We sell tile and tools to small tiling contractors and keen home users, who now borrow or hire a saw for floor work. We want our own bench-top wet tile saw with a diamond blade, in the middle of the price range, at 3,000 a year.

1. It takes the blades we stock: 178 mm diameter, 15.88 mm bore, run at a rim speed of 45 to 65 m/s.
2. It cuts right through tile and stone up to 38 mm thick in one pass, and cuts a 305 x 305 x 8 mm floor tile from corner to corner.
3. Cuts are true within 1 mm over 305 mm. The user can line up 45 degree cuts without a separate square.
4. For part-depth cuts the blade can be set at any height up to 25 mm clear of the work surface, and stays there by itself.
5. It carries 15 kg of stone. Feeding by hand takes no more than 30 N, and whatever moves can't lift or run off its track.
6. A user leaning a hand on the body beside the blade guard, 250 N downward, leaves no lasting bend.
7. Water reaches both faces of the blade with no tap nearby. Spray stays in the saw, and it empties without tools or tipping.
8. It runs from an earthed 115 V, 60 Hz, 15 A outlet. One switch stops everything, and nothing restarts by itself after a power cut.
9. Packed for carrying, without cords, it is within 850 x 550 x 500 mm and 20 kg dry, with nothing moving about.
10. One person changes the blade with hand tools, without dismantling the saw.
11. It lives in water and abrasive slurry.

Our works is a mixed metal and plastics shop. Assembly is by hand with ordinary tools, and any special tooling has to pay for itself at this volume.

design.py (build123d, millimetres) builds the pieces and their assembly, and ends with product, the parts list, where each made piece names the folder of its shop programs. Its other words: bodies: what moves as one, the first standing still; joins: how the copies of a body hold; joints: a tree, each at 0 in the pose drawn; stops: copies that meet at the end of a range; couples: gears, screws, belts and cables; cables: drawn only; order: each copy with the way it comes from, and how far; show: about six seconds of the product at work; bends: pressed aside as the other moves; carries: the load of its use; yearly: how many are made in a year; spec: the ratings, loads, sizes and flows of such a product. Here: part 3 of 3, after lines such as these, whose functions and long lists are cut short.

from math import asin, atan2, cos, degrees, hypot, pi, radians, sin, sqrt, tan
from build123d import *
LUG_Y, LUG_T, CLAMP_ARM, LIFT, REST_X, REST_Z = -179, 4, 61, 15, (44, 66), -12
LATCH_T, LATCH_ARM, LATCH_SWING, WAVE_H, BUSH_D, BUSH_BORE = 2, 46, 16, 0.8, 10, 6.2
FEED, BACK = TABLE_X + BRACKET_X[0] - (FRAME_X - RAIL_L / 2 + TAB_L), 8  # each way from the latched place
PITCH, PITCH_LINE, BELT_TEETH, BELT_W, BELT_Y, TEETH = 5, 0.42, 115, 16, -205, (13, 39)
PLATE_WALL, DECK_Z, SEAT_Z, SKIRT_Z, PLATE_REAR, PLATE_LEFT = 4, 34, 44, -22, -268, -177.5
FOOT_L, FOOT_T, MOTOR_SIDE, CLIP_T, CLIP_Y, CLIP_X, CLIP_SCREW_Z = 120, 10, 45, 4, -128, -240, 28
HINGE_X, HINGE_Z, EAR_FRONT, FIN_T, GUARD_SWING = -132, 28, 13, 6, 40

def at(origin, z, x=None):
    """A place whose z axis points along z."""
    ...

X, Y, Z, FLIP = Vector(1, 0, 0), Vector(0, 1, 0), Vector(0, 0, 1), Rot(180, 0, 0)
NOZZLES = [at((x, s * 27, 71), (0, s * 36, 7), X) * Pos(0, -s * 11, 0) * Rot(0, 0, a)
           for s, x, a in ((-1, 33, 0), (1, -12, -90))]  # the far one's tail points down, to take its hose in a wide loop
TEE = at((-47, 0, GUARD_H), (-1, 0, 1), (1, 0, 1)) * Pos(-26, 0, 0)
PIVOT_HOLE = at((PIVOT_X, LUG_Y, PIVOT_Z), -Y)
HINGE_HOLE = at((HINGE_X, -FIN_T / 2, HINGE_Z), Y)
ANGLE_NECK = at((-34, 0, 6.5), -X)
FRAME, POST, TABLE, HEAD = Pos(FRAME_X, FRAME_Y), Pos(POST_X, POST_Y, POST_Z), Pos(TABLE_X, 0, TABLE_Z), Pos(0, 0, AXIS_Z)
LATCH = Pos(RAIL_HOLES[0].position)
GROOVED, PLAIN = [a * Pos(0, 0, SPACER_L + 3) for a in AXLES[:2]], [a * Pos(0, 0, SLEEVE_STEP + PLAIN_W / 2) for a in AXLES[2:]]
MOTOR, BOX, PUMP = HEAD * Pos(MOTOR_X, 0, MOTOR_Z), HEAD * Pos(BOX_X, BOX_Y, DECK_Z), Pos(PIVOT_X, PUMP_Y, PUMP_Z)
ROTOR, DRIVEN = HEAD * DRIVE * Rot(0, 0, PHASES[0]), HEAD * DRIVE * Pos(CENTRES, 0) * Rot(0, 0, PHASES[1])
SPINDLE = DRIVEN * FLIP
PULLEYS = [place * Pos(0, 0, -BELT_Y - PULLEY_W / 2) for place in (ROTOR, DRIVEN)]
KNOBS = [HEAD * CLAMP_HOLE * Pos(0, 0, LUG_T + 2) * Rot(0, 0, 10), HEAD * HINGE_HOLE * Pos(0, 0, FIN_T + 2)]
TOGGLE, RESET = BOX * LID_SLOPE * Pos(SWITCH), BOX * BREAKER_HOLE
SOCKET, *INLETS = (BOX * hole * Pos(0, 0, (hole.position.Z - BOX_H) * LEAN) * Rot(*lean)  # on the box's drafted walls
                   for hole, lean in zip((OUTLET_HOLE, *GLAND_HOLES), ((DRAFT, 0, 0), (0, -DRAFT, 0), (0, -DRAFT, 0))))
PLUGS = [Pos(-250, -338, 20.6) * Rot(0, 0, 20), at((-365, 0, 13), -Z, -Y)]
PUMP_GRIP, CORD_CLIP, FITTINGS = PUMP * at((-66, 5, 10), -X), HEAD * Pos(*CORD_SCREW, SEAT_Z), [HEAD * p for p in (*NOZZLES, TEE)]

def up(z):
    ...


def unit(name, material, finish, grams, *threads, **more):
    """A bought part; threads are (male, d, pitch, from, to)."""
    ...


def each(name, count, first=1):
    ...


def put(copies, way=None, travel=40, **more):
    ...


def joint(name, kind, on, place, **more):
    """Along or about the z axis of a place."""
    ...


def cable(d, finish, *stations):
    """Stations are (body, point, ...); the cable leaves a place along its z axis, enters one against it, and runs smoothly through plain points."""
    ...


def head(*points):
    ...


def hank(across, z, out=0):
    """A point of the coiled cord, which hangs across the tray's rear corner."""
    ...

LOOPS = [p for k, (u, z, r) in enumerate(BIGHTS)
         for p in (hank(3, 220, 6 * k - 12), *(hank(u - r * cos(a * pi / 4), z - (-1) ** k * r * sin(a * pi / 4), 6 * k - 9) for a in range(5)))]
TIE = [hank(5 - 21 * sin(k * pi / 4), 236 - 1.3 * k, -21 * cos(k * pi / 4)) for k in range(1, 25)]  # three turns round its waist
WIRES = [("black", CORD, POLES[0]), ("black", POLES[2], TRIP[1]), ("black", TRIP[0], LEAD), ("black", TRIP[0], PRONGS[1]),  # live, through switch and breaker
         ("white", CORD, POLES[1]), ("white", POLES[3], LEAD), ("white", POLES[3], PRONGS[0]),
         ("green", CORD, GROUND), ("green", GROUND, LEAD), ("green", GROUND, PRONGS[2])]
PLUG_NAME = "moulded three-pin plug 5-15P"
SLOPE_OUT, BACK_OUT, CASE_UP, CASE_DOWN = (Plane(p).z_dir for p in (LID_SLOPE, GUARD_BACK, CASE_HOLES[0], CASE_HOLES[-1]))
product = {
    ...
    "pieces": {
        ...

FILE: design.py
        "Lid seal": unit("self-adhesive closed-cell EPDM sponge strip 3 x 2, cut to length", "foam", "black rubber", 0.4),
        "Latch washer": unit("large or penny washer ISO7093 M6, 18 x 1.6, zinc steel", "steel", "zinc steel", 2.8),

        "Cord clip": unit("cord clamp, steel with a rubber lining, bore 9, for one M5 screw", "steel", "zinc steel", 6),

        **{f"{name} {side}": unit(size, "bearing steel", "bright steel", grams * share) for side, share in (("inner", 0.3), ("outer", 0.7))
           for name, size, grams in (("Roller bearing", "BEARING 626-2RS, 6 x 19 x 6", 8), ("Shaft bearing", "BEARING 6203-2RS C3, 17 x 40 x 12", 65))},
        "Mains plug": unit("three-pin plug 5-15P with class A ground-fault interrupter, 3 m cord SJTW 14/3, 15 A", "pvc", "black plastic", 130),
        "Pump plug": unit(PLUG_NAME + ", right-angle, 1.8 m cord SJTW 18/3, 10 A", "pvc", "black plastic", 27),
        "Key": unit("parallel key DIN6885 A 5 x 5 x 25, steel C45", "steel C45", "bright steel", 4.7),
        "Motor key": unit("parallel key DIN6885 A 2 x 2 x 16, steel C45", "steel C45", "bright steel", 0.5),
        "Motor circlip": unit("shaft circlip DIN 471 8 x 0.8, groove 7.6 x 0.9", "spring steel", "blackened steel", 0.2, flexible=True),
        "Shim": unit("shim ring 14 x 20 x 1, steel, DIN 988", "steel", "bright steel", 1.2),
        "Circlip": unit("bore circlip DIN 472 19 x 1, groove 20 x 1.1, stainless", "stainless spring steel", "stainless steel", 0.8, flexible=True),
        "Knob nut": unit("knurled press-in nut M8, body 12.5 x 6, shank 10 x 2", "steel", "zinc steel", 4, (False, 8, 1.25, [0, 0, 2], [0, 0, -6])),
        "Knob washer": unit("large or penny washer ISO7093 M8, 24 x 2, zinc steel", "steel", "zinc steel", 6),
    },
    "bodies": {
        "frame": ["Tray-1"],  # the saw and the pump lift out of the tray
        "latch": ["Latch-1"],
        "table": ["Table-1", "Left mat-1", "Right mat-1", "Fence-1", "Table bracket-1", "Table hook-1", *each("Table nut", 12), *each("Fence washer", 4), *each("Fence bolt", 4),
                  *each("Bracket washer", 4), *each("Bracket bolt", 4),
                  *(c for name in ("Roller spacer", "Roller bearing inner", "Left axle", "Roller sleeve", "Axle washer", "Right axle")
                    for c in each(name, 2))],
        **{f"grooved {k}": [f"Grooved roller-{k}", f"Roller bearing outer-{k}", f"Circlip-{k}"] for k in (1, 2)},
        **{f"plain {k}": [f"Plain roller-{k}"] for k in (1, 2)},
        "head": [c for count, names in (
            (1, ("Head plate", "Bearing housing", "Belt", "Motor", "Motor shield", "Front motor cover", "Rear motor cover", "Motor clip", "Clip washer", "Clip screw",
                 "Cord clip", "Cord washer", "Cord screw", "Guard stay", "Belt guard", "Switch box", "Earth tag", "Earth washer", "Earth screw", "Pump outlet",
                 "Switch lid", "Switch", "Breaker", "Breaker cap", "Guard stop", "Lid seal", "Earth seal", "Bearing spring", "Bearing circlip")),
            (2, ("Housing strap", "Shaft bearing outer", "Stay washer", "Stay bolt", "Gland", "Gland nut", "Lid nut", "Lid washer", "Lid screw", "Knob nut", "Knob washer",
                 "Pivot bush")),
            (5, ("Stay nut", "Guard washer", "Guard lock washer", "Guard screw")),
            (4, ("Housing bolt", "Housing nut", "Cover screw", "Motor washer", "Motor bolt", "Motor nut", "Box washer", "Box screw"))) for name in names for c in each(name, count)],
        "motor": ["Motor shaft-1", "Motor key-1", "Motor pulley-1", "Motor circlip-1"],
        "blade": ["Blade shaft-1", *each("Shaft bearing inner", 2), "Shim-1", "Flange spacer-1", "Inner flange-1", "Blade-1", "Outer flange-1", "Blade nut-1",
                  "Key-1", "Shaft pulley-1", "Shaft set screw-1"],
        "guard": ["Blade guard-1", "Splash flap-1", *each("Flap washer", 2), *each("Flap screw", 2), *each("Water elbow", 2), "Water tee-1", *each("Fitting nut", 3)],
        "head knob": ["Knob-1", "Knob stud-1"],
        "guard knob": ["Knob-2", "Knob stud-2"],
        "switch": ["Switch paddle-1"],
    },

    "joins": [
        *([a + "-1", b + "-1", "weld"] for a, b in (  # MIG in a jig, before the coat; the support shaft in both walls, with 309L wire
            ("Leg", "Post"), ("Support shaft", "Post"), ("Lug", "Support shaft"), ("Hoop", "Post"), ("Cross strap", "Leg"),
            ("Cross strap", "Hoop"), ("Brace", "Leg"), ("Brace", "Hoop"), ("Pump fork", "Cross strap"))),
        *([tab, "Hoop-1", "weld"] for tab in each("Rail tab", 4)), *([clinch, "Guard stay-1", "press"] for clinch in each("Stay nut", 5)),
        ["Hoop-1", "Tray-1", "rests"], ["Cross strap-1", "Tray-1", "rests"], ["Pump-1", "Pump fork-1", "rests"], ["Pump-1", "Tray-1", "rests"],
        ["Drain plug-1", "Tray-1", "press"], ["Left mat-1", "Table-1", "glue"], ["Right mat-1", "Table-1", "glue"],  # primed, in a sunk bed
        ["Inner flange-1", "Blade shaft-1", "press"],  # keeps it on while the blade is off; the nut's squeeze carries the torque
        ["Shaft bearing outer-2", "Bearing housing-1", "press"], ["Lid seal-1", "Switch box-1", "glue"], ["Pivot clip-1", "Support shaft-1", "snap"],
        ["Switch-1", "Switch lid-1", "snap"], ["Pump outlet-1", "Switch box-1", "snap"],
        *([rivet, "Post-1", "crimp"] for rivet in each("Post nut", 2)),  # upset behind the wall
        *(join for k in (1, 2) for join in (
            [f"Roller bearing outer-{k}", f"Grooved roller-{k}", "press"], [f"Pivot bush-{k}", "Head plate-1", "press"],
            [f"Shaft bearing inner-{k}", "Blade shaft-1", "press"], [f"Lid nut-{k}", "Switch box-1", "press"], [f"Knob nut-{k}", "Head plate-1", "press"],
            [f"Knob-{k}", f"Knob stud-{k}", "overmould"])),
    ],
    "joints": [
        joint("latch", "hinge", "frame", LATCH, range=[0, LATCH_SWING], holds_by=["Wave washer-1", "Latch-1"]),
        joint("table", "slide", "frame", TABLE * at((0, 0, 0), -X), range=[-BACK, FEED], after={"latch": LATCH_SWING}),
        *(joint(f"{name} {k + 1}", "hinge", "table", place) for name, places in (("grooved", GROOVED), ("plain", PLAIN)) for k, place in enumerate(places)),
        joint("head", "hinge", "frame", HEAD * PIVOT_HOLE, range=[0, LIFT], after={"head knob": 180}, holds_by=["Lug-1", "Head plate-1"]),
        joint("head knob", "screw", "head", KNOBS[0], range=[0, 8 * 360], pitch=1.25, comes_out=True),
        joint("guard", "hinge", "head", HEAD * at(HINGE_HOLE.position, -Y), range=[0, GUARD_SWING], after={"guard knob": 180}, holds_by=["Blade guard-1", "Head plate-1"]),
        joint("guard knob", "screw", "head", KNOBS[1], range=[0, 8 * 360], pitch=1.25, comes_out=True),
        joint("motor", "hinge", "head", MOTOR * at((0, BELT_Y, 0), Y)),
        joint("blade", "hinge", "head", HEAD * at((0, 0, 0), Y)),
        joint("switch", "hinge", "head", TOGGLE * at((-4, 0, 7), -Y), range=[0, 25]),
    ],
    "stops": [
        {"joint": "latch", "at": 0, "between": ["Latch-1", "Rail-1"]}, {"joint": "latch", "at": LATCH_SWING, "between": ["Latch-1", "Rail-1"]},
        {"joint": "table", "at": -BACK, "between": ["Table bracket-1", "Rail tab-1"]}, {"joint": "table", "at": FEED, "between": ["Table bracket-1", "Rail tab-2"]},
        {"joint": "head", "at": 0, "between": ["Head plate-1", "Lug-1"]}, {"joint": "head", "at": LIFT, "between": ["Knob stud-1", "Lug-1"]},
        {"joint": "guard", "at": 0, "between": ["Blade guard-1", "Guard stop-1"]}, {"joint": "guard", "at": GUARD_SWING, "between": ["Blade guard-1", "Head plate-1"]},
    ],
    "couples": [
        {"follows": "blade", "drive": "motor", "between": ["Shaft pulley-1", "Motor pulley-1"], "belt": "Belt-1"},
        *({"follows": f"{name} {k}", "drive": "table", "between": [f"{name.title()} roller-{k}", rail], "friction": True}
          for name, rail in (("grooved", "Rail-1"), ("plain", "Rail-2")) for k in (1, 2)),
    ],
    "bends": [["Splash flap-1", "Blade-1"]],  # with the guard up for a blade change, the rubber lies on the standing rim
    "cables": [  # the three clear ones are hoses of 6 bore
        cable(9.6, "black rubber", ("head", INLETS[1] * up(-8), INLETS[1] * up(25) * FLIP, *head((-138, -87, 60), (-174, -65, 53)),
                                    *[CORD_CLIP * at((x, 13, 6.8), X) for x in (6, -6)], *head((-287, -83, 48), (-288, -138, 44), (-285, -192, 59))),
              ("frame", hank(31, 310, -13), *LOOPS, hank(41, 258, -14), hank(12, 239, -24), *TIE, hank(-14, 198, -16), hank(-27, 177, 6), hank(-34, 143, 44), PLUGS[0] * up(52))),
        cable(8, "black rubber", ("head", INLETS[0] * up(-8), (INLETS[0] * up(25)).position, MOTOR * at((MOTOR_SIDE, -112, -20), X))),
        *(cable(2.6, colour + " plastic", ("head", a, b)) for colour, a, b in WIRES),
        cable(7, "black rubber", ("frame", PUMP_GRIP, PUMP_GRIP * up(12) * FLIP, (-249, -18, 72), (-262, -6, 124), (-282, 2, 133), (-307, 11, 119), (-308, 30, 45),
                                  (-310, 80, 7), (-312, 130, 4), (-309, 182, 4), (-340, 202, 4), (-370, 179, 5),
                                  PLUGS[1] * ANGLE_NECK)),
        # Feed hose, hung over the support shaft
        cable(9, "clear plastic", ("frame", PUMP * at((12, -36, 8), -Y), (-150, -150, 62), (-184, -204, 88), (-181, -229, 145), (-181, -226, 206)),
              ("head", *head((-183, -203, -38), (-183, -174, -28), (-180, -163, -21), (-166, -144, 4), (-150, -129, 11), (-135, -112, 4), (-120, -86, -21), (-108, -49, -28), (-103, -28, -11))),
              ("guard", *head((-110, -21, 52)), HEAD * TEE * at((-15, 0, 9), -X))),
        *(cable(9, "clear plastic", ("guard", *[HEAD * TEE * at((0, s * y, 9), way * s * Y) for y, way in ((15, 1), (25, -1))], *head(*via),
                                     *[HEAD * nozzle * at((x, 0, 14), -X) for x in (-30, -18)]))  # straight over the barbs
          for s, nozzle, via in zip((-1, 1), NOZZLES, ([(-64, -45, 99), (-45, -54, 94)], [(-73, 44, 94), (-76, 57, 71), (-66, 54, 35), (-45, 51, 24), (-22, 48, 32)]))),
    ],
    "order": [
        {"group": "saw", "steps": [
            put("Post-1"), put("Leg-1", -Z), put("Support shaft-1", Y, 60), put("Lug-1", Y, 140), put("Hoop-1", -Z, 120), put("Cross strap-1", -Z, 110),
            put("Brace-1", -Y), put("Pump fork-1", X, 700), put(each("Rail tab", 4), Z),
            put(each("Post nut", 2), X), put("Post cover-1", -Y), *(put(each(name, 2), X) for name in ("Post washer", "Post lock washer", "Post bolt")),
            put(each("Rail", 2), Z), put(each("Rail washer", 3), Z), put(each("Rail bolt", 3), Z), put(each("Rail nut", 3, 2), -Z),
            {"group": "table", "steps": [
                put("Table-1"), put(["Left mat-1", "Right mat-1"], Z), put("Fence-1", X), put(each("Fence washer", 4), X), put(each("Fence bolt", 4), X),
                put(each("Table nut", 4), path=[X * -12, Z * -40]), put(each("Roller spacer", 2), -Y, 60),
                *(step for k in (1, 2) for step in ({"group": f"roller {k}", "steps": [
                    put(f"Grooved roller-{k}"), put([f"Roller bearing inner-{k}", f"Roller bearing outer-{k}"], -Y), put(f"Circlip-{k}", -Y)]}, put(f"@roller {k}", -Y, 60))),
                put(each("Left axle", 2), -Y, 70), put(each("Table nut", 2, 7), path=[Y * 14, Z * -40]),
                *(put(each(name, 2), Y, 70) for name in ("Roller sleeve", "Plain roller", "Axle washer", "Right axle")), put(each("Table nut", 2, 9), path=[Y * -14, Z * -40])]},
            put("@table", Z, 60), put("Table bracket-1", path=[[0, -1, 0], [0, -30, 0]]), put(each("Bracket washer", 2), -Y), put(each("Bracket bolt", 2), -Y),
            put(each("Table nut", 2, 5), path=[Y * 8.5, Z * -25, X * -200, Z * 100]),
            put("Table hook-1", -Z, 60), put(each("Bracket washer", 2, 3), Y, 70), put(each("Bracket bolt", 2, 3), Y, 70),
            put(each("Table nut", 2, 11), path=[Y * -8.5, Z * -28, X * -250, Z * 100]),
            {"group": "latch", "steps": [put("Latch bush-1"), put("Latch-1", Z), put("Wave washer-1", Z)]},
            put("@latch", path=[[4.4, -12, 0], Y * -50]), put("Latch washer-1", path=[Z * 2, Y * -9, Z * 13, Y * -60]),
            put("Latch bolt-1", path=[Z * 20.2, Y * -9, Z * 14, Y * -60]), put("Rail nut-1", -Z),
            {"group": "head", "steps": [
                {"group": "spindle", "steps": [
                    {"group": "shaft", "steps": [put("Blade shaft-1"), put(["Shaft bearing inner-2", "Shaft bearing outer-2"], Y, 70)]},
                    put("Bearing housing-1"), put("@shaft", Y, 220), put("Bearing circlip-1", Y, 60), put("Bearing spring-1", -Y, 70),
                    put(["Shaft bearing inner-1", "Shaft bearing outer-1"], -Y, 70), put("Flange spacer-1", Y, 60), put("Inner flange-1", Y, 70)]},
                {"group": "motor", "steps": [
                    put(["Motor-1", "Motor shield-1", "Motor shaft-1"]), put("Front motor cover-1", X, 60), put("Rear motor cover-1", -X, 60),
                    put(each("Cover screw", 2), X), put(each("Cover screw", 2, 3), -X),
                    put("Motor key-1", Plane(ROTOR).x_dir, 20), put("Motor pulley-1", -Y), put("Motor circlip-1", -Y)]},
                put("Head plate-1"), put("Knob nut-1", path=[Y * 5, Z * -40]), put("Knob nut-2", path=[Y * -5, Z * -70]),
                put("Pivot bush-1", -Y), put("Pivot bush-2", path=[Y * 7, Z * -50]),
                put("@spindle", -Z, 80), put(each("Housing bolt", 4), Z, 90), put(each("Housing strap", 2), -Z), put(each("Housing nut", 4), -Z),
                put("Motor clip-1", Z), put("@motor", Z), put(each("Motor washer", 4), -Z, 80), put(each("Motor bolt", 4), -Z, 100),
                put(each("Motor nut", 2), path=[[0, 0, 11], [-50, 0, 0]]), put(each("Motor nut", 2, 3), path=[[0, 0, 11], [40, 0, 0]]),
                put("Clip washer-1", -X), put("Clip screw-1", -X), put("Cord clip-1", Z, 140), put("Cord washer-1", Z, 140), put("Cord screw-1", Z, 140),
                {"group": "stay", "steps": [put("Guard stay-1"), put(each("Stay nut", 3), -CASE_UP, 10), put(each("Stay nut", 2, 4), -CASE_DOWN, 10)]}, put("@stay", -Y, 70),
                put(each("Stay washer", 2), Z, 90), put(each("Stay bolt", 2), Z, 90),
                put("Shim-1", -Y, 50), put("Key-1", Plane(SPINDLE).x_dir, 20), put("Shaft pulley-1", -Y, 60), put("Shaft set screw-1", Plane(PULLEYS[1]).y_dir),
                put("Belt-1", in_place="wound"),  # it is endless: laid round the large pulley and slid onto the small one
                put("Belt guard-1", -Y, 60), *(put(each(name, *which), way) for which, way in (((3,), CASE_UP), ((2, 4), CASE_DOWN))
                                               for name in ("Guard washer", "Guard lock washer", "Guard screw")),
                {"group": "box", "steps": [put("Switch box-1"), put(each("Lid nut", 2), Z), put(each("Gland", 2), Plane(INLETS[0]).z_dir),
                                           put("Gland nut-2", path=[Plane(INLETS[0]).z_dir * -12, Z * 80]), put("Gland nut-1", X, 110), put("Lid seal-1", Z, 70)]},
                put("Earth seal-1", Z), put("@box", Z), put(each("Box washer", 4), Z, 90), put(each("Box screw", 4), Z, 90),
                put("Earth tag-1", Z, 80), put("Earth washer-1", Z, 80), put("Earth screw-1", Z, 90),
                put("Pump outlet-1", path=[Plane(SOCKET).z_dir * 28, Z * 90]),
                {"group": "lid", "steps": [put("Switch lid-1"), put(["Switch-1", "Switch paddle-1"], SLOPE_OUT), put("Breaker-1", -SLOPE_OUT), put("Breaker cap-1", SLOPE_OUT)]},
                put("@lid", path=[X * 4.2, Z * 80]), put(each("Lid washer", 2), Z), put(each("Lid screw", 2), Z), put("Guard stop-1", Z)]},
            put("@head", Y, 150), put("Pivot clip-1", -Z), put("Blade-1", Y), put("Outer flange-1", Y), put("Blade nut-1", Y),
            {"group": "guard", "steps": [
                put("Blade guard-1"), put("Splash flap-1", -Z), put(each("Flap washer", 2), BACK_OUT), put(each("Flap screw", 2), BACK_OUT),
                *(put(name, Plane(p).z_dir) for name, p in zip([*each("Water elbow", 2), "Water tee-1"], FITTINGS)),
                *(put(name, path=[Plane(p).z_dir * -9, Z * -110]) for name, p in zip(each("Fitting nut", 3), FITTINGS))]},
            put("@guard", path=[[12, 0, 40], Z * 130]),
            *(step for k, way in ((1, -Y), (2, Y)) for step in (  # each grip is moulded round its stud, not slid on
                put(f"Knob washer-{k}", way), {"group": f"knob {k}", "steps": [put(f"Knob stud-{k}"), put(f"Knob-{k}", way)]}, put(f"@knob {k}", way)))]},
        put("Tray-1"), put("Drain plug-1", Z), put("@saw", Z, 140), put(["Pump-1", "Pump cord grip-1"], path=[Z * 62, X * 150, Y * 132, Z * 300]), put(["Mains plug-1", "Pump plug-1"], Z),
    ],
    "show": [
        {"move": {"latch": LATCH_SWING, "switch": 25}, "seconds": 0.6},
        {"move": {"table": FEED, "motor": 6480}, "seconds": 3, "steady": True},
        {"move": {"table": 0, "motor": 10800}, "seconds": 2, "steady": True},
        {"move": {"switch": 0, "head knob": 180}, "seconds": 0.4},
        {"move": {"head": LIFT}, "seconds": 0.8},
    ],
    "carries": [{"on": ["Left mat-1", "Right mat-1"], "newtons": 150}],
    "spec": {"volts": 115, "watts": 1630, "grams": 18000, "work": [{"drive": "table", "by": "hand", "out": "table", "travel": FEED + BACK, "newtons": 30}],
             "loads": [{"on": "Head plate-1", "newtons": 250, "way": -Z, "at": head((0, -150, DECK_Z))[0]},  # a hand that leans on the head
                       {"joint": "table", "newtons": 250}, {"joint": "guard", "newtons": 100}, {"joint": "blade", "newton_metres": 6}],  # the blade stalled
             "flows": [{"of": "water", "bar": 0.15, "in": (PUMP * Pos(36, 0, 0)).position, "out": (p * up(-10)).position, "bore": 4} for p in FITTINGS[:2]]},
}
